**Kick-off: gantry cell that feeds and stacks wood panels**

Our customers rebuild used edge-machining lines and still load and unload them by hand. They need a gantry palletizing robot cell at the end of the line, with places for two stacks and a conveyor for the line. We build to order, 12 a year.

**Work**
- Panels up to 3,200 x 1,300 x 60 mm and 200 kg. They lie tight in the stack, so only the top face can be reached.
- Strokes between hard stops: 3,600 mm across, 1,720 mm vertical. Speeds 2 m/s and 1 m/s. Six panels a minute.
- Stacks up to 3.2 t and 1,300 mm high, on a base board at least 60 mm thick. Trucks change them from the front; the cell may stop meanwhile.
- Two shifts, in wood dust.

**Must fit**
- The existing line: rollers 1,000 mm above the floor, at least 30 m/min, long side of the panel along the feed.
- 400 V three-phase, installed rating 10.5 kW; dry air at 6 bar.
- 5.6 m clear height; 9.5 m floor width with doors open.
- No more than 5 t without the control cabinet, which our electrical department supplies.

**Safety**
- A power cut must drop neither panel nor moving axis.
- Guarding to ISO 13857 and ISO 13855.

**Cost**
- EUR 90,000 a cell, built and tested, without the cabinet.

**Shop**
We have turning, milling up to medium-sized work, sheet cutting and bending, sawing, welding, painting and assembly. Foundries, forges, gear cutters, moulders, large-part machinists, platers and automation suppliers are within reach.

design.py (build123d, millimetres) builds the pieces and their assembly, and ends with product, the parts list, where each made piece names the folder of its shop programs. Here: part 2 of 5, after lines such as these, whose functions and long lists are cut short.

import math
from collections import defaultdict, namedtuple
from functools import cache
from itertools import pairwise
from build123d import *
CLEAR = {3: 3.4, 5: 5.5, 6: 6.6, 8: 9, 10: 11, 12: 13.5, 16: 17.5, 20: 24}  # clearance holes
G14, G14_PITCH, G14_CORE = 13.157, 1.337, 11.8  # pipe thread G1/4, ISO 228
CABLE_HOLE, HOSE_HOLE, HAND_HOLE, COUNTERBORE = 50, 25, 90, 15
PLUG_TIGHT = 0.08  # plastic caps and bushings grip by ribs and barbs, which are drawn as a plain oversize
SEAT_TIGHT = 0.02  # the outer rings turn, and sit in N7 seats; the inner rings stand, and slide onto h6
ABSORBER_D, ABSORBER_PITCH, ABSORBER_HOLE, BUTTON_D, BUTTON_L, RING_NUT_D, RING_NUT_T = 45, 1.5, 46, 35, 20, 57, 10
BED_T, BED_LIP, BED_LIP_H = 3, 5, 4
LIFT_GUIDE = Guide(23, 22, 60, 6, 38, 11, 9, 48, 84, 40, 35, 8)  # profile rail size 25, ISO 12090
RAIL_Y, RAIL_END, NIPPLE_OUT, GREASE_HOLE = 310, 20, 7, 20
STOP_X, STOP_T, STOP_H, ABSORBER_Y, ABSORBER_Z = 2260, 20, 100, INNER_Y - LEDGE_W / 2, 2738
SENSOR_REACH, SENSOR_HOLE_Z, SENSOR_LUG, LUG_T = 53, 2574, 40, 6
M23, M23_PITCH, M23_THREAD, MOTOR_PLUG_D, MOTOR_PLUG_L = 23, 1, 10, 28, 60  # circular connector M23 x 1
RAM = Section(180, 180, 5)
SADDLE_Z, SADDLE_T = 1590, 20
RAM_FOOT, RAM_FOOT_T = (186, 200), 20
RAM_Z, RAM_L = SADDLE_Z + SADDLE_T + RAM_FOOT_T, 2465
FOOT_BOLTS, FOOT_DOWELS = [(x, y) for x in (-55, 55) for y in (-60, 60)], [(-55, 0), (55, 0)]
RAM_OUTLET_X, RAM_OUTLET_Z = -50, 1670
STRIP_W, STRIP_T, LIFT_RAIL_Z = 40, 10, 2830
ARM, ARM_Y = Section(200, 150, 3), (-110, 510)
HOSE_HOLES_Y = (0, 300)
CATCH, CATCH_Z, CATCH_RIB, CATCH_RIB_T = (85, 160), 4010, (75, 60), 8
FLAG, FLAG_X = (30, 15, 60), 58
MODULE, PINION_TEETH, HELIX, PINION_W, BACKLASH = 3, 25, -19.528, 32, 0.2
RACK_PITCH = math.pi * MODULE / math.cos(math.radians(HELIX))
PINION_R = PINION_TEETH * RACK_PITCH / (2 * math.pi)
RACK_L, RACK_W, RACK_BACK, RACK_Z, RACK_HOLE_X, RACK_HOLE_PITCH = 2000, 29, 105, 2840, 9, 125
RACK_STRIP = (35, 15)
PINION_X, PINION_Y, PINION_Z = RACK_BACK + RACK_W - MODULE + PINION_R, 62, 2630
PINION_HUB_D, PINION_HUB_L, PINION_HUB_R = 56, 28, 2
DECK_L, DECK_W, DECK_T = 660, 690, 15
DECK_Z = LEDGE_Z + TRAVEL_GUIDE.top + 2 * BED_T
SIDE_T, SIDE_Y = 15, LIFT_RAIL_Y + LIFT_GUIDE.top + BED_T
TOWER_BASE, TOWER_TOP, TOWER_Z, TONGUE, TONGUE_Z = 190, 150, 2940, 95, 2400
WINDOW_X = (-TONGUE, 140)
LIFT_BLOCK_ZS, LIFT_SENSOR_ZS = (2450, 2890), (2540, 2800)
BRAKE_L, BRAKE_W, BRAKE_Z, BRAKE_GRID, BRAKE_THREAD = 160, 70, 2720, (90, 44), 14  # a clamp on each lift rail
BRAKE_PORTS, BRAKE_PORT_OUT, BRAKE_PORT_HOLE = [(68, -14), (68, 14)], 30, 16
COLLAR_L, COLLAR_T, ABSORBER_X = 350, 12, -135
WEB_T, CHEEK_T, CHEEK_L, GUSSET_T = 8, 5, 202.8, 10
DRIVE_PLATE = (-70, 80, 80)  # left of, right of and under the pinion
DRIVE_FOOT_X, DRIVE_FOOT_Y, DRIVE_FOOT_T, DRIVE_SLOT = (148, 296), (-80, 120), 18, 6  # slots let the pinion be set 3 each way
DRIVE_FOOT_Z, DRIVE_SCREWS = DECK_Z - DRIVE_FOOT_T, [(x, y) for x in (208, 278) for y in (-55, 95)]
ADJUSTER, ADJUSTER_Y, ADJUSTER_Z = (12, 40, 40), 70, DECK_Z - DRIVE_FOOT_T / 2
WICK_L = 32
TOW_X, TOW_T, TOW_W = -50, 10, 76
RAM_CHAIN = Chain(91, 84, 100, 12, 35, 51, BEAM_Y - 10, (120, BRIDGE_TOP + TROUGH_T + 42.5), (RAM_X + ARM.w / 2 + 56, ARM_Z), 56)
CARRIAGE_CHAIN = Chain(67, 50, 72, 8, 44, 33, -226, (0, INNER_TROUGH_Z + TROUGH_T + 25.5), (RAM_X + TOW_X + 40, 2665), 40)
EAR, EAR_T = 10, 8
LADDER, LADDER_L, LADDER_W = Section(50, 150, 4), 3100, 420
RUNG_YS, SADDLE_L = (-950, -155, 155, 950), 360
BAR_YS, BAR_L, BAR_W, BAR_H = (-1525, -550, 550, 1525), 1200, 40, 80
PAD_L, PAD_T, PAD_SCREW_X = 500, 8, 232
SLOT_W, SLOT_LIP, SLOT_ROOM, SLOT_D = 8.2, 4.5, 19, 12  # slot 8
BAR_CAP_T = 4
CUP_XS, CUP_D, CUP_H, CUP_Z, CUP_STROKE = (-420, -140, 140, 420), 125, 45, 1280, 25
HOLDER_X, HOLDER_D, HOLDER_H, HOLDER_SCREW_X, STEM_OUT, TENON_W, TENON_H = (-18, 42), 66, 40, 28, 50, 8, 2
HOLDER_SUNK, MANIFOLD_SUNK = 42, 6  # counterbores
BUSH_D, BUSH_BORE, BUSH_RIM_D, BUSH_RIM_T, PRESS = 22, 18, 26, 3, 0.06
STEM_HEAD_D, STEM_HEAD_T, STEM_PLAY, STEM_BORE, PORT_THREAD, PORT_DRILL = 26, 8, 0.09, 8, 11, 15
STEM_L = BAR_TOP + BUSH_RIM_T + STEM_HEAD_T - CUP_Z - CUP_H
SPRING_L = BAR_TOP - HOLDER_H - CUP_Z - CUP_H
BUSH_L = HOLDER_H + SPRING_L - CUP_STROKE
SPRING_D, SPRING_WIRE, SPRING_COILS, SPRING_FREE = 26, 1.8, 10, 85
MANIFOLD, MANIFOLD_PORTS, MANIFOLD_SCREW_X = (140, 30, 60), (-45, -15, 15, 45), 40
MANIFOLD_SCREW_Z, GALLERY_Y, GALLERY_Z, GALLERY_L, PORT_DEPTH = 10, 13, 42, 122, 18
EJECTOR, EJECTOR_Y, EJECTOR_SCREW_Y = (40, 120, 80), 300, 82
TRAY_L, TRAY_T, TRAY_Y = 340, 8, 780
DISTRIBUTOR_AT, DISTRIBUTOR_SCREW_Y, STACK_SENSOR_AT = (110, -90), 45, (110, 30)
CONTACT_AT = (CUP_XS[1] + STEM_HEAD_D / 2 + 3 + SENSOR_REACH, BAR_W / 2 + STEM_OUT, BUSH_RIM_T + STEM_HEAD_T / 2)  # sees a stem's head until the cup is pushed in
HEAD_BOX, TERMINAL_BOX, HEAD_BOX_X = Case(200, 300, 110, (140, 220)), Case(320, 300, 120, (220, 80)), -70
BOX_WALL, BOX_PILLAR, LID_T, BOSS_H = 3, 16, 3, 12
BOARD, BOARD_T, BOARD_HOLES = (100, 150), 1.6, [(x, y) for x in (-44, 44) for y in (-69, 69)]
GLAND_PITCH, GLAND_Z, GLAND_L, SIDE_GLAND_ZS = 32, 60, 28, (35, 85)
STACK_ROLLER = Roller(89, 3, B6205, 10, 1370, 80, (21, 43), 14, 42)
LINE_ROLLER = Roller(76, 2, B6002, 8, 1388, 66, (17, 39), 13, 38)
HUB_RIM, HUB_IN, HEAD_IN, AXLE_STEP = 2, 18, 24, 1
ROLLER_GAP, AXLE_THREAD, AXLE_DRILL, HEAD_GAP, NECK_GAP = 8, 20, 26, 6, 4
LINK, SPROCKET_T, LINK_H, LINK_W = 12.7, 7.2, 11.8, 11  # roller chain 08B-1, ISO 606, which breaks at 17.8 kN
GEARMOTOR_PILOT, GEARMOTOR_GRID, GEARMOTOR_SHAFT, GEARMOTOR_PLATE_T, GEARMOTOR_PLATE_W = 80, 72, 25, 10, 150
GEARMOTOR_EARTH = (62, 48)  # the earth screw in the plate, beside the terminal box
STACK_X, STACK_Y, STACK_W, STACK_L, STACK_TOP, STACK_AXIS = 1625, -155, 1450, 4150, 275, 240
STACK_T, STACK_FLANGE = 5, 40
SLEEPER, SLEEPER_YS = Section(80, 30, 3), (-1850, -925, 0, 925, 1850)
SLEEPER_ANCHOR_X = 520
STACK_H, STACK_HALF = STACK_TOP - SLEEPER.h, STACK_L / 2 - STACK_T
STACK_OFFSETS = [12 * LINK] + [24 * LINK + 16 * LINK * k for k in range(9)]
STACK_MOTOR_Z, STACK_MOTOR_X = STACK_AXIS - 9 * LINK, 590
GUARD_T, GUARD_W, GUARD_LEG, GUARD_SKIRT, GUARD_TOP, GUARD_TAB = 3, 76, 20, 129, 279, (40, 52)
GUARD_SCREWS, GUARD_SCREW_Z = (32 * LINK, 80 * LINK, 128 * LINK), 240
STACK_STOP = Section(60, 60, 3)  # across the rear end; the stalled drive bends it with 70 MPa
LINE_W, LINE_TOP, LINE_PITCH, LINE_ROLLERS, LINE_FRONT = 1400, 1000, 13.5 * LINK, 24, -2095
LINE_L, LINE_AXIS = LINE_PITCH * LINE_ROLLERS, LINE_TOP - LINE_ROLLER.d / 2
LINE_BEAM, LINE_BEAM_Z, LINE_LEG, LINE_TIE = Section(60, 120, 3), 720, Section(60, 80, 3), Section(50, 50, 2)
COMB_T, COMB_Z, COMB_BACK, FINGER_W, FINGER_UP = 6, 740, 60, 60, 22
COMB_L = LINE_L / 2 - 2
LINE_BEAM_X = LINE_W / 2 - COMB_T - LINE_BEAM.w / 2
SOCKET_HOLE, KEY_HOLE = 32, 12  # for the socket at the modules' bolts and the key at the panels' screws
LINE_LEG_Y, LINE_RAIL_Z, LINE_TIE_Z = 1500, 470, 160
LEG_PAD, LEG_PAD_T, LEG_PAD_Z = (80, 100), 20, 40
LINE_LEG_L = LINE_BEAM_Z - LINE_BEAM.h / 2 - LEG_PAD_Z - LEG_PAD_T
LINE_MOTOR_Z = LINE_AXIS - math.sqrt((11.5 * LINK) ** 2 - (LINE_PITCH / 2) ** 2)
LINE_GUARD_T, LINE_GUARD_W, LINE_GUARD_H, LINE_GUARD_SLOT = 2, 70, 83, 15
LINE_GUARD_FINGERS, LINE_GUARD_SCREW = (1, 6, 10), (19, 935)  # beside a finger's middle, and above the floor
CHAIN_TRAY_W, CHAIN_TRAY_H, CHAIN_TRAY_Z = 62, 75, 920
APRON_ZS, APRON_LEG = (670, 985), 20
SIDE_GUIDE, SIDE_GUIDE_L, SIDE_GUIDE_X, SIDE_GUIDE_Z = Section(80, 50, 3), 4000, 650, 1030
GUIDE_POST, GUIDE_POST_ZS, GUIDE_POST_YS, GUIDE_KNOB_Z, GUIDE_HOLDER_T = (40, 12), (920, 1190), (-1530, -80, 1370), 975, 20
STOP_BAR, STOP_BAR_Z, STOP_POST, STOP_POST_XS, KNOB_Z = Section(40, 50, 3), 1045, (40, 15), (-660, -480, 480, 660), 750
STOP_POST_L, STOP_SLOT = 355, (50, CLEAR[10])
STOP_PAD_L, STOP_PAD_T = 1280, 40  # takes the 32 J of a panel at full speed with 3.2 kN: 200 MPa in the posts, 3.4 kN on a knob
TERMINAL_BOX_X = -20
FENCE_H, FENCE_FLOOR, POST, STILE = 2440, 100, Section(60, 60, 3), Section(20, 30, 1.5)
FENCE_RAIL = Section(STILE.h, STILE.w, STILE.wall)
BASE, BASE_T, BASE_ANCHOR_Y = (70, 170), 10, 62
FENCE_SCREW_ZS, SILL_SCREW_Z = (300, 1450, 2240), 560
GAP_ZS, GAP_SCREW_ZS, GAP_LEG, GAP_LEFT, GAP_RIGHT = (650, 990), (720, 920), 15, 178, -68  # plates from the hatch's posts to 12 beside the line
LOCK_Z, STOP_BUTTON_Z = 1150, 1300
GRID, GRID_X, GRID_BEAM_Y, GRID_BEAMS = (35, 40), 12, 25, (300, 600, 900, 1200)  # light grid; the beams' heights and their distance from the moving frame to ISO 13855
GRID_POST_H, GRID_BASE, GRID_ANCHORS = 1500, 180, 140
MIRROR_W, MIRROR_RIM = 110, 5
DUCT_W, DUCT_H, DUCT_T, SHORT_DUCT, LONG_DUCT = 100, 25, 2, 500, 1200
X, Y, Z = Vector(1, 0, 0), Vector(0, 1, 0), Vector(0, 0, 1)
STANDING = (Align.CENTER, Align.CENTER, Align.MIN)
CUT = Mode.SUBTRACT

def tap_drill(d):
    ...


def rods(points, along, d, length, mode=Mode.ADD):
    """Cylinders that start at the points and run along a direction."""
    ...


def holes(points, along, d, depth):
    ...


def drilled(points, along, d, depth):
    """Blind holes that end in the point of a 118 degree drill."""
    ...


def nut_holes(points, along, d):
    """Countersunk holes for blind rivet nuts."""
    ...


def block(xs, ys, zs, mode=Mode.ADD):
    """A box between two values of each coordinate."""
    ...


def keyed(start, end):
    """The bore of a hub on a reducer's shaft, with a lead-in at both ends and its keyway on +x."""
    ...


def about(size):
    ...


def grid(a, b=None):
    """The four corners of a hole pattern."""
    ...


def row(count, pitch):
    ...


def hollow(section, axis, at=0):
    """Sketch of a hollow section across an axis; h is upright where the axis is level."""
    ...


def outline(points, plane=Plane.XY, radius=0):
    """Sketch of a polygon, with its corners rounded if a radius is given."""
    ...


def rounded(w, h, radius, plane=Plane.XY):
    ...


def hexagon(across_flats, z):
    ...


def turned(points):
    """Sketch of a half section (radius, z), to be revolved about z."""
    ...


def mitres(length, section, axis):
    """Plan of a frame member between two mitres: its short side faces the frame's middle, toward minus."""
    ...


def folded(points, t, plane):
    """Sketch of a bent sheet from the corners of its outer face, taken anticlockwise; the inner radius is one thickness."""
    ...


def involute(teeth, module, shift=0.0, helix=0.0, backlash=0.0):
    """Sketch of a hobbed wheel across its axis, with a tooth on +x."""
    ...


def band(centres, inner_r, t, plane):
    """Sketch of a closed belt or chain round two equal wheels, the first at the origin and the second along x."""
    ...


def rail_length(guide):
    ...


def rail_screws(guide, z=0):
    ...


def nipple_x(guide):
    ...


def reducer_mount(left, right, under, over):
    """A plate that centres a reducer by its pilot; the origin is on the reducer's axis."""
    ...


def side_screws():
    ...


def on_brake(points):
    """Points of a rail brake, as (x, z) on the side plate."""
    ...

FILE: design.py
@cache
def make_side_plate():
    """Its shoulders stand on the deck, and its tongue hangs through it; the origin is on the deck's top."""
    top = DECK_Z + DECK_T
    half = [(TONGUE - 0.2, TONGUE_Z - top), (TONGUE - 0.2, 0), (TOWER_BASE, 0), (TOWER_TOP, TOWER_Z - top)]
    with BuildPart() as plate:
        extrude(outline(half + [(-x, z) for x, z in half[::-1]], Plane.XZ), SIDE_T / 2, both=True)
        holes([(x, -SIDE_T / 2, z - top) for x, z in side_screws()], Y, CLEAR[6], SIDE_T)
        holes([(FLAG_X, -SIDE_T / 2, z - top) for z in LIFT_SENSOR_ZS], Y, 12, SIDE_T)
        holes([(0, -SIDE_T / 2, z + inward * nipple_x(LIFT_GUIDE) - top) for z, inward in zip(LIFT_BLOCK_ZS, (1, -1))], Y, GREASE_HOLE, SIDE_T)
        for points, d in ((grid(*BRAKE_GRID), CLEAR[8]), (BRAKE_PORTS, BRAKE_PORT_HOLE)):
            holes([(x, -SIDE_T / 2, z - top) for x, z in on_brake(points)], Y, d, SIDE_T)
    return plate.part


@cache
def make_collar(seat):
    """Ties the side plates. The lower one seats a shock absorber, and the ram's absorber strikes the upper one."""
    with BuildPart() as collar:
        with BuildSketch():
            RectangleRounded(COLLAR_L, 2 * (SIDE_Y + SIDE_T + 10), 10)
            with Locations((sum(WINDOW_X) / 2, 0)):
                RectangleRounded(WINDOW_X[1] - WINDOW_X[0], 2 * SIDE_Y - 20, 8, mode=CUT)
        extrude(amount=COLLAR_T)
        if seat:
            holes([(ABSORBER_X, 0)], Z, ABSORBER_HOLE, COLLAR_T)
    return collar.part


@cache
def make_web():
    with BuildPart() as web:
        with BuildSketch(Plane.YZ):
            Rectangle(2 * (SIDE_Y + SIDE_T), DECK_Z - TONGUE_Z)
            RectangleRounded(SIDE_Y + 40, DECK_Z - TONGUE_Z - 120, 40, mode=CUT)
        extrude(amount=-WEB_T)
    return web.part


@cache
def make_tower_cheek():
    with BuildPart() as cheek:
        with BuildSketch(Plane.YZ):
            Rectangle(2 * SIDE_Y, CHEEK_L)
        extrude(amount=CHEEK_T / 2, both=True)
        holes([(CHEEK_T / 2, PINION_Y, 0)], -X, G14, CHEEK_T)
    return cheek.part


@cache
def make_rack_greaser():
    """Cartridge that feeds grease through a brush onto the rack's teeth; the origin is under its hexagon."""
    with BuildPart() as greaser:
        rods([(0, 0, 0)], -Z, 11, WICK_L)
        rods([(0, 0, 0)], -Z, G14, 9)
        extrude(hexagon(19, 0), 10)
        revolve(turned([(0, 10), (9, 10), (25, 25), (25, 90), (0, 90)]), Axis.Z)
    return greaser.part


@cache
def make_drive_plate():
    return reducer_mount(*DRIVE_PLATE, DRIVE_FOOT_Z - PINION_Z)


@cache
def make_drive_foot():
    """Bolts the lift drive under the deck; its top is milled and the drive plate bored after they are welded."""
    with BuildPart() as foot:
        block(DRIVE_FOOT_X, DRIVE_FOOT_Y, (0, DRIVE_FOOT_T))
        holes(DRIVE_SCREWS, Z, 12, DRIVE_FOOT_T)
    return foot.part


@cache
def make_adjuster_lug():
    """Its screw pushes the lift drive toward the rack, which sets the backlash; the origin is on the screw's axis."""
    t, w, h = ADJUSTER
    with BuildPart() as lug:
        extrude(rounded(w, h, 3, Plane.YZ), t)
        holes([(0, 0, 0)], X, 10, t)
    return lug.part


@cache
def make_gusset():
    drop, reach = DRIVE_FOOT_Z - PINION_Z + DRIVE_PLATE[2], DRIVE_FOOT_Y[1] - 10
    with BuildPart() as gusset:
        extrude(outline([(0, 0), (0, -drop), (25, -drop), (reach, -20), (reach, 0)], Plane.YZ), GUSSET_T)
    return gusset.part


@cache
def make_tow_plate():
    """Pulls the small energy chain; the origin is on the chain's centre line."""
    chain = CARRIAGE_CHAIN
    with BuildPart() as plate:
        extrude(outline([(-TOW_W / 2, -50), (TOW_W / 2, -50), (TOW_W / 2, DECK_Z - chain.end[1]), (-TOW_W / 2, DECK_Z - chain.end[1])], Plane.YZ), -TOW_T)
        extrude(rounded(chain.w - 2 * chain.wall, chain.h - 14, 6, Plane.YZ), -TOW_T, mode=CUT)
        holes([(0, 0, z) for z in chain_ear_screws(chain)], -X, 6, TOW_T)
    return plate.part


@cache
def make_pinion():
    twist = math.degrees(PINION_W * math.tan(math.radians(HELIX)) / PINION_R)
    teeth = involute(PINION_TEETH, MODULE, helix=HELIX, backlash=BACKLASH).face()
    with BuildPart() as pinion:
        add(Solid.extrude_linear_with_rotation(teeth, (0, 0, 0), (0, 0, PINION_W), twist))
        rods([(0, 0, 0)], -Z, PINION_HUB_D, PINION_HUB_L)
        fillet([e for e in pinion.edges().filter_by(GeomType.CIRCLE) if abs(e.radius - PINION_HUB_D / 2) < 0.01 and e.arc_center.Z > -1], PINION_HUB_R)
        keyed(-PINION_HUB_L, PINION_W)
    return pinion.part


# ---------------------------------------------------------------- Ram

@cache
def make_ram_tube():
    with BuildPart() as tube:
        extrude(hollow(RAM, "z"), RAM_L)
        holes([(RAM_OUTLET_X, RAM.h / 2, RAM_OUTLET_Z - RAM_Z)], -Y, CABLE_HOLE, RAM.wall)
    return tube.part


@cache
def make_ram_foot():
    with BuildPart() as foot:
        extrude(rounded(*RAM_FOOT, 10), RAM_FOOT_T)
        holes(FOOT_BOLTS + FOOT_DOWELS, Z, 12, RAM_FOOT_T)
    return foot.part


@cache
def make_rail_strip():
    """Bright flat bar, which carries the cast seat of a lift rail; its holes run on into the tube's wall, where they are not drawn"""
    with BuildPart() as strip:
        block(about(rail_length(LIFT_GUIDE)), about(STRIP_W), (-STRIP_T, 0))
        holes(rail_screws(LIFT_GUIDE), -Z, 6, STRIP_T)
    return strip.part


@cache
def make_rack_strip():
    with BuildPart() as strip:
        block((0, RACK_STRIP[0]), (-RACK_STRIP[1], 0), about(RACK_L))
        holes([(RACK_BACK + RACK_HOLE_X - RAM.w / 2, 0, z) for z in row(RACK_L // RACK_HOLE_PITCH, RACK_HOLE_PITCH)], -Y, 8, RACK_STRIP[1])
    return strip.part


@cache
def make_rack_bed():
    """The rack's seat, and the shoulder behind its back; it is cast parallel to the rails. The origin is the rack's."""
    face, back = -RACK_W / 2, RAM.w / 2 - RACK_BACK
    with BuildPart() as bed:
        block((back, back + RACK_STRIP[0]), (face - BED_T, face), about(RACK_L))
        block((back, 0), (face, face + 2 * BED_LIP_H), about(RACK_L))
        holes([(RACK_HOLE_X, face, z) for z in row(RACK_L // RACK_HOLE_PITCH, RACK_HOLE_PITCH)], -Y, CLEAR[8], BED_T)
    return bed.part


@cache
def make_rack():
    """Module 3 rack; its teeth point to +x, and a gap lies at its middle."""
    flank = math.tan(math.radians(20)) / math.cos(math.radians(HELIX))
    line, lean = RACK_W - MODULE, math.tan(math.radians(HELIX))
    gap = [(line + depth, side * (RACK_PITCH / 4 + depth * flank)) for depth, side in ((MODULE, -1), (-1.25 * MODULE, -1), (-1.25 * MODULE, 1), (MODULE, 1))]
    teeth = [(x, middle + z) for middle in row(round(RACK_L / RACK_PITCH) + 3, RACK_PITCH) for x, z in gap]
    with BuildPart() as rack:
        flanks = outline([(0, teeth[0][1]), *teeth, (0, teeth[-1][1])], Plane.XZ)
        extrude(Pos(0, -RACK_W / 2, -lean * RACK_W / 2) * flanks, math.hypot(1, lean) * RACK_W, dir=(0, 1, lean))
        block((-1, RACK_W + 1), about(RACK_W + 2), about(RACK_L), Mode.INTERSECT)
        seats = [(RACK_HOLE_X, RACK_W / 2, z) for z in row(RACK_L // RACK_HOLE_PITCH, RACK_HOLE_PITCH)]
        holes(seats, -Y, CLEAR[8], RACK_W)
        holes(seats, -Y, 14, 9)
    return rack.part


@cache
def make_catch_block():
    """Carries the shock absorber that ends the way down; it spans the ram from corner to corner. The origin is under its root."""
    with BuildPart() as catch:
        block((-CATCH[0], 0), about(CATCH[1]), (0, STOP_T))
        holes([(ABSORBER_X + RAM.w / 2, 0)], Z, ABSORBER_HOLE, STOP_T)
    return catch.part


@cache
def make_catch_rib():
    out, up = CATCH_RIB
    with BuildPart() as rib:
        extrude(outline([(0, 0), (-out, 0), (-out, 10), (-10, up), (0, up)], Plane.XZ), CATCH_RIB_T / 2, both=True)
    return rib.part


@cache
def make_flag():
    with BuildPart() as flag:
        Box(*FLAG)
    return flag.part


@cache
def make_chain_arm():
    with BuildPart() as arm:
        extrude(hollow(ARM, "y", -ARM_Y[0]), ARM_Y[1] - ARM_Y[0], dir=Y)
        holes([(0, 0, -ARM.h / 2)], Z, CABLE_HOLE, ARM.wall)
        holes([(0, y, ARM.h / 2) for y in HOSE_HOLES_Y], -Z, HOSE_HOLE, ARM.wall)
        holes([(ARM.w / 2, RAM_CHAIN.y, 0)], -X, CABLE_HOLE, ARM.wall)
        nut_holes([(ARM.w / 2, RAM_CHAIN.y, z) for z in chain_ear_screws(RAM_CHAIN)], -X, 6)
    return arm.part


@cache
def make_tube_plug(section):
    with BuildPart() as cap:
        extrude(rounded(section.w, section.h, 2 * section.wall), 4)
        extrude(rounded(section.w - 2 * section.wall + PLUG_TIGHT, section.h - 2 * section.wall + PLUG_TIGHT, section.wall + PLUG_TIGHT / 2), -15)
        extrude(rounded(section.w - 4 * section.wall, section.h - 4 * section.wall, section.wall), -15, mode=CUT)
    return cap.part


# ---------------------------------------------------------------- Energy chains

def chain_foot_screws(chain):
    return [(-0.8 * chain.pitch, y) for y in about(chain.w - 2 * chain.wall - 20)]


def chain_ear_screws(chain):
    return about(chain.h + 2 * EAR)


def link_sides(chain, x0, x1, eye):
    """Side plates from x0 to x1, with a pin at x1 and an eye at x0. They butt when straight, and again at the full bend toward +z."""
    relief, disc, lap = chain.h / 2 * math.tan(math.radians(chain.bend / 2)), 0.72 * chain.h, chain.wall / 2
    a, b = x0 + 0.1 * eye, x1 - 0.1
    corners = [(a, -chain.h / 2), (b, -chain.h / 2), (b, 0), (b - relief, chain.h / 2), (a + relief * eye, chain.h / 2), *[(a, 0)] * eye]
    for side in (-1, 1):
        outer, inner = Y * side * chain.w / 2, Y * side * (chain.w / 2 - chain.wall)
        extrude(outline(corners, Plane.XZ.offset(-inner.Y)), chain.wall, dir=Y * side)
        if eye:
            holes([inner + X * x0], Y * side, disc + 0.6, lap + 0.1)
            rods([outer + X * x0], -Y * side, disc, lap - 0.1)
            holes([outer + X * x0], -Y * side, disc / 3 + 0.3, lap)
        holes([outer + X * x1], -Y * side, disc + 0.6, lap + 0.1)
        rods([inner + X * x1], Y * side, disc, lap - 0.1)
        rods([inner + X * x1], Y * side, disc / 3, chain.wall)


@cache
def make_chain_link(chain):
    with BuildPart() as link:
        link_sides(chain, 0, chain.pitch, True)
        for side in (-1, 1):
            block((0.33 * chain.pitch, 0.67 * chain.pitch), about(chain.w - chain.wall), (side * chain.h / 2, side * (chain.h / 2 - 6)))
    return link.part


@cache
def make_chain_foot(chain):
    """The fixed end bracket; the origin is on its pin."""
    with BuildPart() as foot:
        link_sides(chain, -chain.pitch, 0, False)
        block((-chain.pitch, -0.4 * chain.pitch), about(chain.w), (-chain.h / 2 - 0.5, 5.5 - chain.h / 2))
        holes([(x, y, -chain.h / 2 - 0.5) for x, y in chain_foot_screws(chain)], Z, CLEAR[6], 6)
    return foot.part


@cache
def make_chain_head(chain):
    """The swivelling end bracket; the origin is on its eye."""
    face, disc, lap = Plane.YZ.offset(chain.tail), 0.72 * chain.h, chain.wall / 2
    with BuildPart() as head:
        extrude(rounded(chain.w + 2 * lap + 0.4, chain.h + 4 * EAR, 5, face), -EAR_T)
        for side in (-1, 1):
            outer = Y * side * (chain.w / 2 + lap + 0.2)
            block((0, chain.tail), (outer.Y, outer.Y - side * lap), about(disc))
            rods([outer], -Y * side, disc, chain.wall + 0.1)
            holes([outer], -Y * side, disc / 3 + 0.3, chain.wall + 0.1)
        extrude(rounded(chain.w - 2 * chain.wall - 2, chain.h - 14, 4, face), -EAR_T, mode=CUT)
        holes([(chain.tail, 0, z) for z in chain_ear_screws(chain)], -X, CLEAR[6], EAR_T)
    return head.part


# ---------------------------------------------------------------- Suction frame

@cache
def make_ladder_rail():
    with BuildPart() as rail:
        extrude(hollow(LADDER, "y"), LADDER_L / 2, both=True)
        extrude(mitres(LADDER_L - LADDER.w, LADDER, "y"), LADDER.h, both=True, mode=Mode.INTERSECT)
        nut_holes([(0, y + dy, LADDER.h / 2) for y in (-EJECTOR_Y, EJECTOR_Y) for dy in (-EJECTOR_SCREW_Y, EJECTOR_SCREW_Y)], -Z, 5)
    return rail.part


@cache
def make_ladder_end():
    with BuildPart() as end:
        extrude(hollow(LADDER, "x"), LADDER_W / 2, both=True)
        extrude(mitres(LADDER_W - LADDER.w, LADDER, "x"), LADDER.h, both=True, mode=Mode.INTERSECT)
    return end.part


@cache
def make_rung():
    with BuildPart() as rung:
        extrude(hollow(LADDER, "x"), LADDER_W / 2 - LADDER.w, both=True)
        holes([(0, 0, -LADDER.h / 2)], Z, 6.6, LADDER.wall)  # vent for welding
    return rung.part


@cache
def make_saddle():
    with BuildPart() as saddle:
        extrude(rounded(LADDER_W - 20, SADDLE_L - 20, 15), SADDLE_T)
        holes(FOOT_BOLTS, Z, CLEAR[12], SADDLE_T)
        holes(FOOT_DOWELS, Z, 12, SADDLE_T)
    return saddle.part


@cache
def make_contact_lug():
    """Stands on a bar's pad, and holds the contact sensor at the height of a stem's head."""
    _, y, z = CONTACT_AT
    step = BAR_W / 2 + 2
    with BuildPart() as lug:
        extrude(outline([(-15, PAD_T), (step, PAD_T), (step, z - 13), (y + 15, z - 13), (y + 15, z + 17), (-15, z + 17)], Plane.YZ), -LUG_T)
        holes([(0, y, z)], -X, 12, LUG_T)
    return lug.part


@cache
def make_bar_pad():
    with BuildPart() as pad:
        block(about(PAD_L), about(BAR_W), (0, PAD_T))
        holes([(x, 0, 0) for x in (-PAD_SCREW_X, PAD_SCREW_X)], Z, CLEAR[8], PAD_T)
    return pad.part


def box_screws():
    return [(HEAD_BOX_X + x, y) for x, y in grid(*HEAD_BOX.grid)]


def distributor_screws():
    return [(DISTRIBUTOR_AT[0], DISTRIBUTOR_AT[1] + y) for y in (-DISTRIBUTOR_SCREW_Y, DISTRIBUTOR_SCREW_Y)]


@cache
def make_tray():
    with BuildPart() as tray:
        extrude(rounded(LADDER_W - 16, TRAY_L, 10), TRAY_T)
        holes(box_screws() + distributor_screws(), Z, 6, TRAY_T)
        holes([STACK_SENSOR_AT], Z, 12, TRAY_T)
    return tray.part


def bar_section():
    """Outline and hollows of the 40 x 80 profile with six slots, across the bar."""
    slot = [(-SLOT_W / 2, 0), (-SLOT_W / 2, SLOT_LIP), (-SLOT_ROOM / 2, SLOT_LIP), (-SLOT_ROOM / 2, SLOT_D - 5), (-SLOT_W / 2, SLOT_D)]
    slot += [(-u, v) for u, v in slot[::-1]]
    corners = [Vector(x, y) for x, y in ((-BAR_W / 2, -BAR_H / 2), (BAR_W / 2, -BAR_H / 2), (BAR_W / 2, BAR_H / 2), (-BAR_W / 2, BAR_H / 2))]
    points = []
    for a, b in pairwise([*corners, corners[0]]):
        way = (b - a).normalized()
        points.append(a + way * 1.5)
        for middle in range(BAR_W // 2, round((b - a).length), BAR_W):
            points += [a + way * (middle + u) + Z.cross(way) * v for u, v in slot]
        points.append(b - way * 1.5)
    core = [(-16.5, -7), (-9, -7), (-4, -13), (4, -13), (9, -7), (16.5, -7)]
    ports = [[(3.4 * math.cos(k * math.pi / 6), y + 3.4 * math.sin(k * math.pi / 6)) for k in range(12)] for y in about(BAR_W)]
    return [(p.X, p.Y) for p in points], [core + [(-x, -y) for x, y in core], *ports]


@cache
def make_cup_bar():
    rim, hollows = bar_section()
    with BuildPart() as bar:
        extrude(outline(rim, Plane.YZ), BAR_L / 2, both=True)
        for points in hollows:
            extrude(outline(points, Plane.YZ), BAR_L / 2, both=True, mode=CUT)
    return bar.part


@cache
def make_bar_cap():
    with BuildPart() as cap:
        extrude(rounded(BAR_W, BAR_H, 3, Plane.YZ), BAR_CAP_T)
        with BuildSketch(Plane.YZ):
            add(outline(bar_section()[1][0]))
            offset(amount=PLUG_TIGHT / 2, kind=Kind.INTERSECTION)
        extrude(amount=-12)
    return cap.part


@cache
def make_slot_nut():
    """M8 nut for slot 8, along x; it bears on the slot's lips at z = 0."""
    with BuildPart() as nut:
        extrude(outline([(-7, 0), (7, 0), (7, -3), (3.5, -6.5), (-3.5, -6.5), (-7, -3)], Plane.YZ), 11, both=True)
        Hole(4)
    return nut.part


@cache
def make_cup_holder():
    """Lies against the bar at y = 0, with a tenon in the slot; the origin is level with the screw."""
    with BuildPart() as holder:
        block(HOLDER_X, (0, HOLDER_D), about(HOLDER_H))
        block(HOLDER_X, (-TENON_H, 0), about(TENON_W))
        holes([(0, STEM_OUT, HOLDER_H / 2)], -Z, BUSH_D, HOLDER_H)
        holes([(HOLDER_SCREW_X, HOLDER_D, 0)], -Y, CLEAR[8], HOLDER_D + TENON_H)
        holes([(HOLDER_SCREW_X, HOLDER_D, 0)], -Y, COUNTERBORE, HOLDER_SUNK)
    return holder.part


def bush_profile():
    r = (BUSH_D + PRESS) / 2
    return [(r - 0.5, BUSH_L), (r - 0.5, HOLDER_H), (r, HOLDER_H - 1), (r, 0), (BUSH_RIM_D / 2, 0), (BUSH_RIM_D / 2, -BUSH_RIM_T)]


@cache
def make_stem_bush():
    """Fitted rim up: the payload hangs on the rim, not on the press fit. Its tail guides the spring and ends the cup's stroke."""
    with BuildPart() as bush:
        revolve(turned([(BUSH_BORE / 2, -BUSH_RIM_T), (BUSH_BORE / 2, BUSH_L), *bush_profile()]), Axis.Z)
    return bush.part


def stem_profile():
    r, head = (BUSH_BORE - STEM_PLAY) / 2, STEM_L - STEM_HEAD_T
    return [(r - 0.5, 0), (r, 0.5), (r, head), (STEM_HEAD_D / 2, head), (STEM_HEAD_D / 2, STEM_L)]


@cache
def make_stem():
    """Hollow, tapped G1/4 for the cup and for the elbow; the payload hangs on its head."""
    with BuildPart() as stem:
        revolve(turned([(0, STEM_L), (0, 0), *stem_profile()]), Axis.Z)
        Hole(STEM_BORE / 2)
        for z, way in ((0, Z), (STEM_L, -Z)):
            drilled([(0, 0, z)], way, G14_CORE, PORT_DRILL)
            holes([(0, 0, z)], way, G14, PORT_THREAD)
    return stem.part


@cache
def make_stem_spring():
    with BuildPart() as spring:
        Cylinder(SPRING_D / 2, SPRING_L, align=STANDING)
        Hole(SPRING_D / 2 - SPRING_WIRE)
    return spring.part


@cache
def make_cup():
    """Flat cup with a G1/4 nipple; the origin is on the nipple's shoulder."""
    lip = CUP_D / 2
    with BuildPart() as cup:
        revolve(turned([(3, 9), (G14 / 2, 9), (G14 / 2, 0), (14, 0), (14, -18), (40, -21), (44, -29), (lip, 2 - CUP_H), (lip - 1.5, -CUP_H), (40, -34), (3, -31)]), Axis.Z)
    return cup.part


@cache
def make_elbow():
    """Push-in elbow G1/4 for a 12 mm hose, which leaves along +y."""
    with BuildPart() as elbow:
        extrude(hexagon(20, 0), 6)
        rods([(0, 0, -9)], Z, G14, 9)
        rods([(0, 0, 6)], Z, 19, 24)
        rods([(0, 0, 18)], Y, 17, 30)
        holes([(0, 0, -9)], Z, 9, 33)
        holes([(0, 0, 18)], Y, 8, 30)
        holes([(0, 30, 18)], -Y, 12.1, 16)
    return elbow.part


@cache
def make_hose_fitting():
    with BuildPart() as fitting:
        extrude(hexagon(19, 0), 10)
        rods([(0, 0, -9)], Z, G14, 9)
        rods([(0, 0, 10)], Z, 18, 12)
        Hole(4)
        holes([(0, 0, 22)], -Z, 12.1, 16)
    return fitting.part


@cache
def make_manifold():
    """A gallery from the G1/4 port at its end feeds four G1/4 ports in its face."""
    length, depth, height = MANIFOLD
    ports, inlet = [(x, depth, GALLERY_Z) for x in MANIFOLD_PORTS], [(length / 2, GALLERY_Y, GALLERY_Z)]
    screws = [(x, depth, MANIFOLD_SCREW_Z) for x in (-MANIFOLD_SCREW_X, MANIFOLD_SCREW_X)]
    with BuildPart() as manifold:
        block(about(length), (0, depth), (0, height))
        drilled(inlet, -X, G14_CORE, GALLERY_L)
        holes(inlet, -X, G14, PORT_THREAD)
        drilled(ports, -Y, G14_CORE, PORT_DEPTH)
        holes(ports, -Y, G14, PORT_THREAD)
        holes(screws, -Y, CLEAR[8], depth)
        holes(screws, -Y, COUNTERBORE, MANIFOLD_SUNK)
    return manifold.part


@cache
def make_ejector():
    """Compact ejector: vacuum port at its +y end, air port on its +x side, M12 plug on top."""
    w, length, h = EJECTOR
    with BuildPart() as ejector:
        extrude(rounded(w, length, 4), h - 20)
        block(about(w - 8), (-length / 2 + 5, 15), (h - 20, h))
        extrude(rounded(24, 2 * EJECTOR_SCREW_Y + 16, 6), 5)
        rods([(0, length / 2, 40)], Y, 20, 14)
        rods([(w / 2, 0, 30)], X, 16, 12)
        rods([(0, 38, h - 20)], Z, 14, 20)
        holes([(0, y, 0) for y in (-EJECTOR_SCREW_Y, EJECTOR_SCREW_Y)], Z, CLEAR[5], 5)
    return ejector.part


@cache
def make_distributor():
    """Push-in air distributor: one inlet at its -y end, four outlets on top."""
    with BuildPart() as distributor:
        extrude(rounded(30, 76, 4), 36)
        extrude(rounded(22, 2 * DISTRIBUTOR_SCREW_Y + 16, 6), 5)
        rods([(0, -38, 25)], -Y, 18, 1)
        rods([(0, y, 36) for y in row(4, 18)], Z, 14, 12)
        holes([(0, y, 0) for y in (-DISTRIBUTOR_SCREW_Y, DISTRIBUTOR_SCREW_Y)], Z, CLEAR[6], 5)
    return distributor.part


# ---------------------------------------------------------------- Enclosures and board

def lid_screws(case):
    return grid(case.l - BOX_PILLAR, case.w - BOX_PILLAR)


def gland_seats(case, glands):
    """Each gland's seat and the way out, wall by wall."""
    front, rear, side = glands
    seats = [(Vector(x, way * case.w / 2, GLAND_Z), Y * way) for count, way in ((front, -1), (rear, 1)) for x in row(count, GLAND_PITCH)]
    return seats + [(Vector(case.l / 2, y, z), X) for y in row(side // 2, GLAND_PITCH) for z in SIDE_GLAND_ZS]

@cache
def make_box(case, glands, board=False):
    """Enclosure with M20 x 1.5 gland holes in its walls."""
    with BuildPart() as box:
        extrude(rounded(case.l, case.w, 8), case.h)
        extrude(rounded(case.l - 2 * BOX_WALL, case.w - 2 * BOX_WALL, 5, Plane.XY.offset(BOX_WALL)), case.h, mode=CUT)
        rods([(x, y, BOX_WALL) for x, y in lid_screws(case)], Z, BOX_PILLAR - 2, case.h - BOX_WALL)
        holes([(x, y, case.h) for x, y in lid_screws(case)], -Z, 5, 14)
        holes(grid(*case.grid), Z, CLEAR[6], BOX_WALL)
        for seat, out in gland_seats(case, glands):
            holes([seat], -out, 20, BOX_WALL)
        if board:
            rods(BOARD_HOLES, Z, 7, BOSS_H)
            holes([(x, y, BOSS_H) for x, y in BOARD_HOLES], -Z, 3, 8)
    return box.part


@cache
def make_lid(case, sockets=0):
    """Lid; that of the connector box carries the keyed sockets for the cabinet's cables."""
    with BuildPart() as lid:
        extrude(rounded(case.l, case.w, 8), LID_T)
        holes(lid_screws(case), Z, CLEAR[5], LID_T)
        for y in row(sockets, 65):
            extrude(rounded(140, 44, 6, Plane((0, y, LID_T))), 28)
            extrude(rounded(120, 34, 3, Plane((0, y, LID_T + 28))), -14, mode=CUT)
    return lid.part


@cache
def make_interface_board():
    with BuildPart() as board:
        with BuildSketch():
            Rectangle(*BOARD)
        extrude(amount=BOARD_T)
        holes(BOARD_HOLES, Z, 3.2, BOARD_T)
    return board.part


@cache
def make_switch_box(button):
    """Door interlock, or the box of the stop button; its back is at z = 0."""
    with BuildPart() as switch:
        extrude(rounded(50, 70 if button else 260, 5), 50)
        extrude(rounded(24, 110 if button else 300, 6), 5)
        holes([(0, y, 0) for y in switch_screws(button)], Z, CLEAR[6], 5)
        if button:
            rods([(0, 0, 50)], Z, 22, 12)
            rods([(0, 0, 62)], Z, 40, 12)
        else:
            block((25, 95), about(120), (0, 40))
    return switch.part


def switch_screws(button):
    return about(90 if button else 280)


@cache
def make_light_grid(side):
    """Sender (-1) or receiver (1): its back is at y = 0, and its four windows look along x toward the other."""
    near, far = side * GRID_X, side * (GRID_X + GRID[0])
    with BuildPart() as column:
        block((near, far), (0, GRID[1]), (GRID_BEAMS[0] - 60, GRID_BEAMS[-1] + 60))
        block((-near, near + side * 10), (0, 5), (FENCE_SCREW_ZS[0] - 20, FENCE_SCREW_ZS[1] + 20))
        holes([(0, 0, z) for z in FENCE_SCREW_ZS[:2]], Y, CLEAR[6], 5)
        holes([(near, GRID_BEAM_Y, z) for z in GRID_BEAMS], X * side, 22, 2)
    return column.part


@cache
def make_grid_mirror():
    """Turns the four beams round the corner: its back is at y = 0, and its glass looks along +y from inside a rim. Its setting screws are not drawn"""
    low, high, front = GRID_BEAMS[0] - 60, GRID_BEAMS[-1] + 60, GRID_BEAM_Y + MIRROR_RIM
    with BuildPart() as housing:
        block((GRID_X, GRID_X + MIRROR_W), (0, front), (low, high))
        block((GRID_X + MIRROR_RIM, GRID_X + MIRROR_W - MIRROR_RIM), (GRID_BEAM_Y, front), (low + MIRROR_RIM, high - MIRROR_RIM), CUT)
        block((-GRID_X, GRID_X + 10), (0, 5), (FENCE_SCREW_ZS[0] - 20, FENCE_SCREW_ZS[1] + 20))
        holes([(0, 0, z) for z in FENCE_SCREW_ZS[:2]], Y, CLEAR[6], 5)
    return housing.part


@cache
def make_floor_duct(length):
    """Lies over the cables, and is anchored to the floor between them."""
    w, h, t = DUCT_W / 2, DUCT_H, DUCT_T
    half = [(w, 0), (w - 10, h)], [(w - 10 - t, h - t), (w - 1 - t, 0)]
    with BuildPart() as duct:
        extrude(outline([*half[0], *[(-y, z) for y, z in half[0][::-1] + half[1][::-1]], *half[1]], Plane.YZ), length / 2, both=True)
        holes([(x, 0, h) for x in about(length - 200)], -Z, CLEAR[6], t)
    return duct.part


# ---------------------------------------------------------------- Rollers and their drives; z runs from the plain end to the driven end

def tube_length(roller):
    return roller.span - ROLLER_GAP - roller.head


@cache
def make_roller_tube(roller):
    with BuildPart() as tube:
        Cylinder(roller.d / 2, tube_length(roller), align=STANDING)
        Hole(roller.d / 2 - roller.wall)
    return tube.part


def axle_seats(roller):
    """From where to where an axle is ground: for the bearing, which floats, and for the driven head's race, which locates the roller."""
    return (0, ROLLER_GAP - HUB_RIM + roller.bearing.w + 2), (roller.span - HEAD_GAP - roller.bearing.w - 10, roller.span)


@cache
def make_roller_axle(roller):
    (_, near), (far, _) = axle_seats(roller)
    with BuildPart() as axle:
        rods([(0, 0, 0)], Z, roller.bearing.bore, roller.span)
        rods([(0, 0, near)], Z, roller.bearing.bore + AXLE_STEP, far - near)
        for z, way in ((0, Z), (roller.span, -Z)):
            drilled([(0, 0, z)], way, tap_drill(roller.screw), AXLE_DRILL)
            holes([(0, 0, z)], way, roller.screw, AXLE_THREAD)
    return axle.part


def bearing_seat(bearing):
    """A seat with its lead-in and shoulder, from a face at z = 0."""
    r = (bearing.d - SEAT_TIGHT) / 2
    return [(r + 0.5, 0), (r, -0.5), (r, -bearing.w), (bearing.d / 2 - 3, -bearing.w)]


def hub_outside(roller):
    r = roller.d / 2 - roller.wall - 0.2
    return [(r - 1, -HUB_IN), (r, 1 - HUB_IN), (r, 0), (roller.d / 2 - 0.5, 0), (roller.d / 2 - 0.5, HUB_RIM)]


@cache
def make_roller_hub(roller):
    """Welded into the plain end of a tube, whose end is at z = 0."""
    inside = [(r, z + HUB_RIM) for r, z in bearing_seat(roller.bearing)]
    with BuildPart() as hub:
        revolve(turned([*hub_outside(roller), *inside, (inside[-1][0], -HUB_IN)]), Axis.Z)
    return hub.part


@cache
def make_head_race(roller):
    """The inner race of a driven head, drawn out as a spacer from the axle's step to the frame; the tube's end is at z = 0."""
    bearing, end = roller.bearing, roller.head - HEAD_GAP
    with BuildPart() as race:
        rods([(0, 0, roller.head)], -Z, bearing.bore + 5, roller.span - axle_seats(roller)[1][0])
        rods([(0, 0, end - 2)], -Z, bearing.bore + 12, bearing.w - 2)
        holes([(0, 0, 0)], Z, bearing.bore + 0.02, roller.head)
    return race.part


def sprocket_r(roller):
    return LINK / 2 / math.sin(math.pi / roller.teeth)


def sprocket_teeth(roller, z):
    with BuildSketch(Plane.XY.offset(z - SPROCKET_T / 2)) as sketch:
        Circle(sprocket_r(roller) + 2.4)
        with PolarLocations(sprocket_r(roller) + 1, roller.teeth):
            Circle(5.2, mode=CUT)
        Circle(roller.neck / 2 - 1, mode=CUT)
    return sketch.sketch


@cache
def make_sprocket_head(roller):
    """The tube is swaged onto it at z = 0; its bearing lies beyond the sprockets, next to the frame."""
    bearing, end, r, neck = roller.bearing, roller.head - HEAD_GAP, roller.d / 2 - roller.wall, roller.neck / 2
    bore, boss, start = bearing.bore / 2 + 2.6, bearing.d / 2 + 3, end - bearing.w
    track = [(bore, end - 1.9), (bore + 3.5, end - 1.9), (bore + 3.5, start - 0.1), (bore, start - 0.1)]
    flange = [(bore, -6), (r - 3, -6), (r - 3, -HEAD_IN), (r - 1, -HEAD_IN), (r, 2 - HEAD_IN), (r, 0), (roller.d / 2 - 0.5, 0), (roller.d / 2 - 0.5, 2), (neck, 2)]
    with BuildPart() as head:
        revolve(turned([*track, *flange, *[(neck, start - 3), (boss, start - 3)] * (boss > neck), (boss, end), (bore, end)]), Axis.Z)
        for z in roller.rows:
            extrude(sprocket_teeth(roller, z), SPROCKET_T)
    return head.part


def keyed_bore():
    """Bore for the gearmotor's shaft with its 8 mm key."""
    holes([(0, 0, 0)], Z, GEARMOTOR_SHAFT, 100)
    block((0, GEARMOTOR_SHAFT / 2 + 3.3), about(8), (0, 100), CUT)


@cache
def make_motor_sprocket(roller, start, length):
    with BuildPart() as sprocket:
        rods([(0, 0, start)], Z, roller.neck, length)
        for z in roller.rows:
            extrude(sprocket_teeth(roller, z), SPROCKET_T)
        keyed_bore()
    return sprocket.part


@cache
def make_chain_loop(roller, links):
    """Roller chain round two sprockets, closed by a connecting link; it is drawn as a plain band"""
    with BuildPart() as loop:
        extrude(band((links - roller.teeth) / 2 * LINK, sprocket_r(roller) - LINK_H / 2, LINK_H, Plane.XY), LINK_W / 2, both=True)
    return loop.part


@cache
def make_gearmotor(socket, out):
    """In-line gearmotor, frame 80; the shaft leaves along +z from the face at z = 0, the terminal box is on +y."""
    with BuildPart() as motor:
        revolve(turned([(0, 6), (GEARMOTOR_PILOT / 2 - 0.15, 6), (GEARMOTOR_PILOT / 2 - 0.15, 0), (62, 0), (62, -120), (78, -130), (78, -150), (68, -150), (68, -300), (78, -300), (78, -370), (62, -390), (0, -390)]), Axis.Z)
        with BuildSketch(Plane.XY.offset(-150)):
            with PolarLocations(72, 16, 11.25):
                Rectangle(12, 4)
        extrude(amount=-150)
        block(about(90), (60, 115), (-270, -180))
        rods([socket], Vector(out), M23, M23_THREAD)
        holes([(x, y, 0) for x, y in grid(GEARMOTOR_GRID)], -Z, 8, 16)
        holes([(0, 0, 6)], -Z, 32.1, 70)
    return motor.part


@cache
def make_gearmotor_shaft(shoulder):
    """Output shaft with its key and a tapped end; the wheel on it is 46 long or less."""
    with BuildPart() as shaft:
        rods([(0, 0, -62)], Z, 32, 62 + shoulder[0])
        rods([(0, 0, shoulder[0])], Z, GEARMOTOR_SHAFT - 0.02, shoulder[1] - 1)
        block((0, GEARMOTOR_SHAFT / 2 + 3), about(7.98), (shoulder[0] + 3, shoulder[0] + 35))
        holes([(0, 0, sum(shoulder) - 1)], -Z, 10, 22)
    return shaft.part


@cache
def make_wheel_washer():
    with BuildPart() as washer:
        Cylinder(18, 3, align=STANDING)
        Hole(CLEAR[10] / 2)
    return washer.part


def gearmotor_plate(under, box_side):
    """box_side: 1 where the motor's terminal box is on top, -1 where it hangs."""
    with BuildPart() as plate:
        extrude(outline([(-GEARMOTOR_PLATE_W / 2, -under), (GEARMOTOR_PLATE_W / 2, -under), (GEARMOTOR_PLATE_W / 2, 62), (-GEARMOTOR_PLATE_W / 2, 62)], Plane.YZ, 5), GEARMOTOR_PLATE_T)
        holes([(0, 0, 0)], X, GEARMOTOR_PILOT, GEARMOTOR_PLATE_T)
        holes([(0, y, z) for y, z in grid(GEARMOTOR_GRID)], X, CLEAR[8], GEARMOTOR_PLATE_T)
        holes([Vector(0, *GEARMOTOR_EARTH) * box_side], X, 6, GEARMOTOR_PLATE_T)
    return plate.part


# ---------------------------------------------------------------- Stack conveyors

def stack_rail_corners():
    return [(STACK_FLANGE, STACK_H), (0, STACK_H), (0, 0), (STACK_FLANGE, 0)]


def stack_rail_holes():
    """Axle holes and guard holes as (distance from the conveyor's middle, height, diameter)."""
    return [(y, STACK_AXIS - SLEEPER.h, CLEAR[10]) for y in STACK_OFFSETS] + [(y, GUARD_SCREW_Z - SLEEPER.h, CLEAR[6]) for y in GUARD_SCREWS]


@cache
def make_stack_rail(hand):
    """Half of a side rail, flanges outward; it runs from the conveyor's middle toward +y (hand 1) or -y (hand -1)."""
    with BuildPart() as rail:
        extrude(folded(stack_rail_corners(), STACK_T, Plane.XZ), STACK_HALF, dir=Y)
        for d in (CLEAR[10], CLEAR[6]):
            holes([(0, y, z) for y, z, size in stack_rail_holes() if size == d], X, d, STACK_T)
        if hand < 0:
            mirror(about=Plane.XZ, mode=Mode.REPLACE)
    return rail.part


@cache
def make_stack_end():
    with BuildPart() as end:
        extrude(rounded(STACK_W, STACK_H, 3, Plane.XZ), STACK_T / 2, both=True)
    return end.part


@cache
def make_sleeper():
    with BuildPart() as sleeper:
        extrude(hollow(SLEEPER, "x"), STACK_W / 2 - 10, both=True)
        for side, d in ((-1, CLEAR[12]), (1, SOCKET_HOLE)):  # for a floor anchor and its socket; the frame is shimmed level there and under its rails
            holes([(x, 0, side * SLEEPER.h / 2) for x in about(2 * SLEEPER_ANCHOR_X)], -Z * side, d, SLEEPER.wall)
    return sleeper.part


@cache
def make_stack_stop():
    with BuildPart() as stop:
        extrude(hollow(STACK_STOP, "x"), STACK_W / 2 - 5, both=True)
    return stop.part


@cache
def make_stack_tie():
    with BuildPart() as tie:
        extrude(hollow(LINE_TIE, "x"), STACK_ROLLER.span / 2, both=True)
        holes([(0, 0, -LINE_TIE.h / 2)], Z, 8, LINE_TIE.wall)  # vent for welding
    return tie.part


@cache
def make_stack_motor_plate():
    return gearmotor_plate(STACK_MOTOR_Z - SLEEPER.h, 1)


def slots(points, width, length, plane):
    """Sketch of slots whose round ends lie at the points, and that run on along y (or -y, if length is negative)."""
    with BuildSketch(plane) as sketch:
        with Locations(*[(x, y + length / 2) for x, y in points]):
            SlotCenterToCenter(abs(length), width, rotation=90)
    return sketch.sketch


def guard_span(hand):
    """From the conveyor's middle to its front plate (-1), or to the stop at its rear (1)."""
    return sorted((2 * hand, hand * ((STACK_L / 2 - STACK_STOP.w if hand > 0 else STACK_HALF) - 2)))


@cache
def make_chain_guard(hand):
    """Shuts the chains in: its skirt is slotted for the rollers' necks, and three tabs reach down between the axles. The origin is at its top, against the rail."""
    start, end = guard_span(hand)
    with BuildPart() as guard:
        extrude(folded([(0, -GUARD_LEG), (0, 0), (-GUARD_W, 0), (-GUARD_W, -GUARD_SKIRT)], GUARD_T, Plane.XZ.offset(-start)), end - start, dir=Y)
        extrude(slots([(hand * y, STACK_AXIS - GUARD_TOP) for y in STACK_OFFSETS], STACK_ROLLER.neck + NECK_GAP, -GUARD_SKIRT, Plane.YZ.offset(-GUARD_W)), GUARD_T, mode=CUT)
        for y in GUARD_SCREWS:
            block((-GUARD_T, 0), (hand * y - GUARD_TAB[0] / 2, hand * y + GUARD_TAB[0] / 2), (-GUARD_TAB[1], -GUARD_LEG))
        nut_holes([(0, hand * y, GUARD_SCREW_Z - GUARD_TOP) for y in GUARD_SCREWS], -X, 6)
    return guard.part


# ---------------------------------------------------------------- Line conveyor

@cache
def make_line_beam():
    with BuildPart() as beam:
        extrude(hollow(LINE_BEAM, "y"), LINE_L / 2 - LINE_BEAM.w, both=True)
        holes([(0, 0, -LINE_BEAM.h / 2)], Z, 8, LINE_BEAM.wall)  # vent for welding
    return beam.part


def line_box_screws():
    return [(TERMINAL_BOX_X + x, z) for x, z in grid(*TERMINAL_BOX.grid)]


@cache
def make_line_cross():
    """End of a module; its outer face, toward -y, takes the stop, the terminal box or the next module."""
    with BuildPart() as cross:
        extrude(hollow(LINE_BEAM, "x"), LINE_W / 2 - COMB_T, both=True)
        nut_holes([(x, -LINE_BEAM.w / 2, KNOB_Z - LINE_BEAM_Z) for x in STOP_POST_XS], Y, 10)
        nut_holes([(x, -LINE_BEAM.w / 2, z) for x, z in line_box_screws()], Y, 6)
        holes([(x, -LINE_BEAM.w / 2, 0) for x in about(LINE_W / 2)], Y, CLEAR[12], LINE_BEAM.wall)
        holes([(x, LINE_BEAM.w / 2, 0) for x in about(LINE_W / 2)], -Y, SOCKET_HOLE, LINE_BEAM.wall)
    return cross.part


def comb_axles():
    return row(LINE_ROLLERS // 2, LINE_PITCH)


def line_guard_screws():
    return [(comb_axles()[k] + LINE_GUARD_SCREW[0], LINE_GUARD_SCREW[1]) for k in LINE_GUARD_FINGERS]


@cache
def make_comb():
    """A finger for each roller, which drops into its slot with the axle screws started."""
    top, half = LINE_AXIS + FINGER_UP - COMB_Z, COMB_L / 2
    fingers = [(y + side * FINGER_W / 2, z) for y in comb_axles()[::-1] for side, z in ((1, COMB_BACK), (1, top), (-1, top), (-1, COMB_BACK))]
    with BuildPart() as comb:
        extrude(outline([(-half, 0), (half, 0), (half, COMB_BACK), *fingers, (-half, COMB_BACK)], Plane.YZ, 10), COMB_T)
        extrude(slots([(y, LINE_AXIS + 0.5 - COMB_Z) for y in comb_axles()], CLEAR[8], FINGER_UP, Plane.YZ), COMB_T, mode=CUT)
        holes([(0, y, z - COMB_Z) for y, z in line_guard_screws()], X, 6, COMB_T)
    return comb.part


@cache
def make_line_leg():
    with BuildPart() as leg:
        extrude(hollow(LINE_LEG, "z"), LINE_LEG_L)
    return leg.part


@cache
def make_leg_pad():
    with BuildPart() as pad:
        extrude(rounded(*LEG_PAD, 8), LEG_PAD_T)
        Hole(8)
    return pad.part


@cache
def make_levelling_foot():
    """The spindle with its lock nut."""
    with BuildPart() as foot:
        rods([(0, 0, 6)], Z, 16, 94)
        extrude(hexagon(24, LEG_PAD_Z), -8)
    return foot.part


@cache
def make_foot_base():
    """The spindle turns in it; its tab takes a floor anchor"""
    with BuildPart() as base:
        revolve(turned([(0, 0), (40, 0), (40, 6), (14, 18), (8.05, 18), (8.05, 6), (0, 6)]), Axis.Z)
        extrude(rounded(40, 90, 15, Plane((0, 50, 0))), 5)
        holes([(0, 75, 0)], Z, CLEAR[12], 5)
    return base.part


@cache
def make_line_tie():
    with BuildPart() as tie:
        extrude(hollow(LINE_TIE, "x"), LINE_BEAM_X - LINE_LEG.w / 2, both=True)
        holes([(0, 0, -LINE_TIE.h / 2)], Z, 8, LINE_TIE.wall)  # vent for welding
    return tie.part


@cache
def make_line_stringer():
    with BuildPart() as stringer:
        extrude(hollow(LINE_TIE, "y"), LINE_LEG_Y - LINE_LEG.h / 2, both=True)
        holes([(0, 0, -LINE_TIE.h / 2)], Z, 8, LINE_TIE.wall)  # vent for welding
    return stringer.part


@cache
def make_line_motor_plate():
    return gearmotor_plate(LINE_MOTOR_Z - LINE_BEAM_Z + LINE_BEAM.h / 2 - 15, -1)


@cache
def make_line_apron():
    """Shuts the way under the rollers at the fence, and rises between two of them. The origin is on the floor."""
    (low, high), half = APRON_ZS, LINE_W / 2 - COMB_T
    with BuildPart() as apron:
        extrude(folded([(APRON_LEG, high), (0, high), (0, low), (APRON_LEG, low)], GUARD_T, Plane.YZ), half - 4, both=True)
        for side in (-1, 1):  # it stands between the beams, and spreads over them
            block((side * (half - LINE_BEAM.w), side * half), (-1, APRON_LEG + 1), (low - 1, LINE_BEAM_Z + LINE_BEAM.h / 2 + 2), CUT)
        block((half - CHAIN_TRAY_W - 12, half), (-1, APRON_LEG + 1), (CHAIN_TRAY_Z - 8, high + 1), CUT)
    return apron.part


@cache
def make_line_guard():
    """Covers the chains, and lifts off over the axle screws. The origin is at its top outer edge."""
    top = LINE_TOP - LINE_GUARD_T
    with BuildPart() as guard:
        extrude(folded([(0, -LINE_GUARD_H), (0, 0), (-LINE_GUARD_W, 0)], LINE_GUARD_T, Plane.XZ), COMB_L / 2, both=True)
        extrude(slots([(y, LINE_AXIS - top) for y in comb_axles()], LINE_GUARD_SLOT, -LINE_GUARD_H, Plane.YZ), -LINE_GUARD_T, mode=CUT)
        holes([(0, y, z - top) for y, z in line_guard_screws()], -X, CLEAR[6], LINE_GUARD_T)
    return guard.part


@cache
def make_chain_tray():
    """Shuts the chains in from below and from the rollers' side. The origin is at its lower inner edge."""
    with BuildPart() as tray:
        extrude(folded([(0, CHAIN_TRAY_H), (0, 0), (CHAIN_TRAY_W, 0)], LINE_GUARD_T, Plane.XZ), COMB_L / 2, both=True)
        extrude(slots([(y, LINE_AXIS - CHAIN_TRAY_Z) for y in comb_axles()], LINE_ROLLER.neck + NECK_GAP, CHAIN_TRAY_H, Plane.YZ), LINE_GUARD_T, mode=CUT)
    return tray.part


@cache
def make_side_guide():
    """The edge along which the panels run square."""
    with BuildPart() as guide:
        extrude(hollow(SIDE_GUIDE, "y"), SIDE_GUIDE_L / 2, both=True)
    return guide.part


@cache
def make_guide_post():
    """The slot sets the side guide's height; the origin is on the knob's axis."""
    low, high = (z - GUIDE_KNOB_Z for z in GUIDE_POST_ZS)
    with BuildPart() as post:
        with BuildSketch(Plane.YZ):
            with Locations((0, (low + high) / 2)):
                RectangleRounded(GUIDE_POST[0], high - low, 3)
            with Locations((0, -12)):
                SlotCenterToCenter(30, CLEAR[10], rotation=90, mode=CUT)
        extrude(amount=GUIDE_POST[1])
    return post.part


@cache
def make_guide_holder():
    """Rises from the comb's back, clear of the guard; the origin is at its foot, against the comb."""
    out, knob = SIDE_GUIDE_X + SIDE_GUIDE.w - LINE_W / 2, GUIDE_KNOB_Z - COMB_Z
    with BuildPart() as holder:
        extrude(outline([(0, 0), (out, 0), (out, knob + 20), (10, knob + 20), (10, COMB_BACK + 10), (0, COMB_BACK - 5)], Plane.XZ), GUIDE_HOLDER_T / 2, both=True)
        holes([(out, 0, knob)], -X, 10, out - 10)
    return holder.part


@cache
def make_stop_bar():
    with BuildPart() as bar:
        extrude(hollow(STOP_BAR, "x"), LINE_W / 2, both=True)
    return bar.part


@cache
def make_stop_pad():
    with BuildPart() as pad:
        block(about(STOP_PAD_L), (0, STOP_PAD_T), about(STOP_BAR.h - 4 * STOP_BAR.wall))
    return pad.part


@cache
def make_stop_bar_post():
    """Hangs from the stop bar; the slot sets the bar's height."""
    with BuildPart() as post:
        with BuildSketch(Plane.XZ):
            Rectangle(STOP_POST[0], STOP_POST_L, align=(Align.CENTER, Align.MAX))
            with Locations((0, KNOB_Z - STOP_BAR_Z + STOP_BAR.h / 2)):
                SlotCenterToCenter(*STOP_SLOT, rotation=90, mode=CUT)
        extrude(amount=STOP_POST[1])
    return post.part


@cache
def make_star_knob():
    with BuildPart() as knob:
        Cylinder(12, 14, align=STANDING)
        with BuildSketch(Plane.XY.offset(14)):
            Circle(25)
            with PolarLocations(29, 6):
                Circle(9, mode=CUT)
        extrude(amount=14)
        rods([(0, 0, 0)], -Z, 10, 30)
    return knob.part


# ---------------------------------------------------------------- Fence

@cache
def make_fence_post():
    """Drilled on all four faces, so that one post serves runs, corners and ends; rivet nuts go where they are needed."""
    with BuildPart() as post:
        extrude(hollow(POST, "z"), FENCE_H - BASE_T)
        for way in (X, -X, Y, -Y):
            nut_holes([way * POST.w / 2 + Z * (z - BASE_T) for z in FENCE_SCREW_ZS + (SILL_SCREW_Z, *GAP_SCREW_ZS) * bool(way.X)], -way, 6)
        nut_holes([(0, POST.h / 2, LOCK_Z + z - BASE_T) for z in switch_screws(False)], -Y, 6)
        nut_holes([(0, -POST.h / 2, STOP_BUTTON_Z + z - BASE_T) for z in switch_screws(True)], Y, 6)
    return post.part


@cache
def make_post_base():
    """Lies across the run, so that its anchors take a push on the fence."""
    with BuildPart() as base:
        extrude(rounded(*BASE, 8), BASE_T)
        holes([(0, y, 0) for y in (-BASE_ANCHOR_Y, BASE_ANCHOR_Y)], Z, CLEAR[10], BASE_T)
    return base.part


@cache
def make_grid_post():
    """Stands free, and carries the light grid's sender or its mirror on the +y face"""
    with BuildPart() as post:
        extrude(hollow(POST, "z"), GRID_POST_H - BASE_T)
        nut_holes([(0, POST.h / 2, z - BASE_T) for z in FENCE_SCREW_ZS[:2]], -Y, 6)
    return post.part


@cache
def make_grid_post_base():
    """No panel braces its post, so it has an anchor at each corner; it is shimmed plumb there"""
    with BuildPart() as base:
        extrude(rounded(GRID_BASE, GRID_BASE, 8), BASE_T)
        holes(grid(GRID_ANCHORS), Z, CLEAR[10], BASE_T)
    return base.part


@cache
def make_gap_plate(reach):
    """Shuts the gap between a post and the line, toward +x or, if reach is negative, toward -x. The origin is on the floor, under the post's face."""
    corners = [(reach, GAP_LEG), (0, GAP_LEG), (0, -GAP_LEG)]
    with BuildPart() as plate:
        extrude(folded(corners if reach > 0 else corners[::-1], GUARD_T, Plane.XY.offset(GAP_ZS[0])), GAP_ZS[1] - GAP_ZS[0])
        holes([(0, 0, z) for z in GAP_SCREW_ZS], X * math.copysign(1, reach), CLEAR[6], GUARD_T)
    return plate.part


@cache
def make_stile(bottom, top=FENCE_H):
    """Its +x wall is screwed to the post, through holes in the other."""
    with BuildPart() as stile:
        extrude(hollow(STILE, "z"), top - bottom)
        for side, d in ((1, CLEAR[6]), (-1, KEY_HOLE)):
            holes([(side * STILE.w / 2, 0, z - bottom) for z in stile_screws(bottom, top)], -X * side, d, STILE.wall)
    return stile.part


def stile_screws(bottom, top):
    levels = [z for z in (*FENCE_SCREW_ZS, SILL_SCREW_Z) if bottom < z < top]
    return [min(levels), max(levels)]


def fence_rail_length(pitch):
    return pitch - POST.w - 2 * STILE.w


@cache
def make_fence_rail(pitch):
    with BuildPart() as rail:
        extrude(hollow(FENCE_RAIL, "x"), fence_rail_length(pitch) / 2, both=True)
        holes([(0, 0, -FENCE_RAIL.h / 2)], Z, 4, FENCE_RAIL.wall)  # vent for welding
    return rail.part
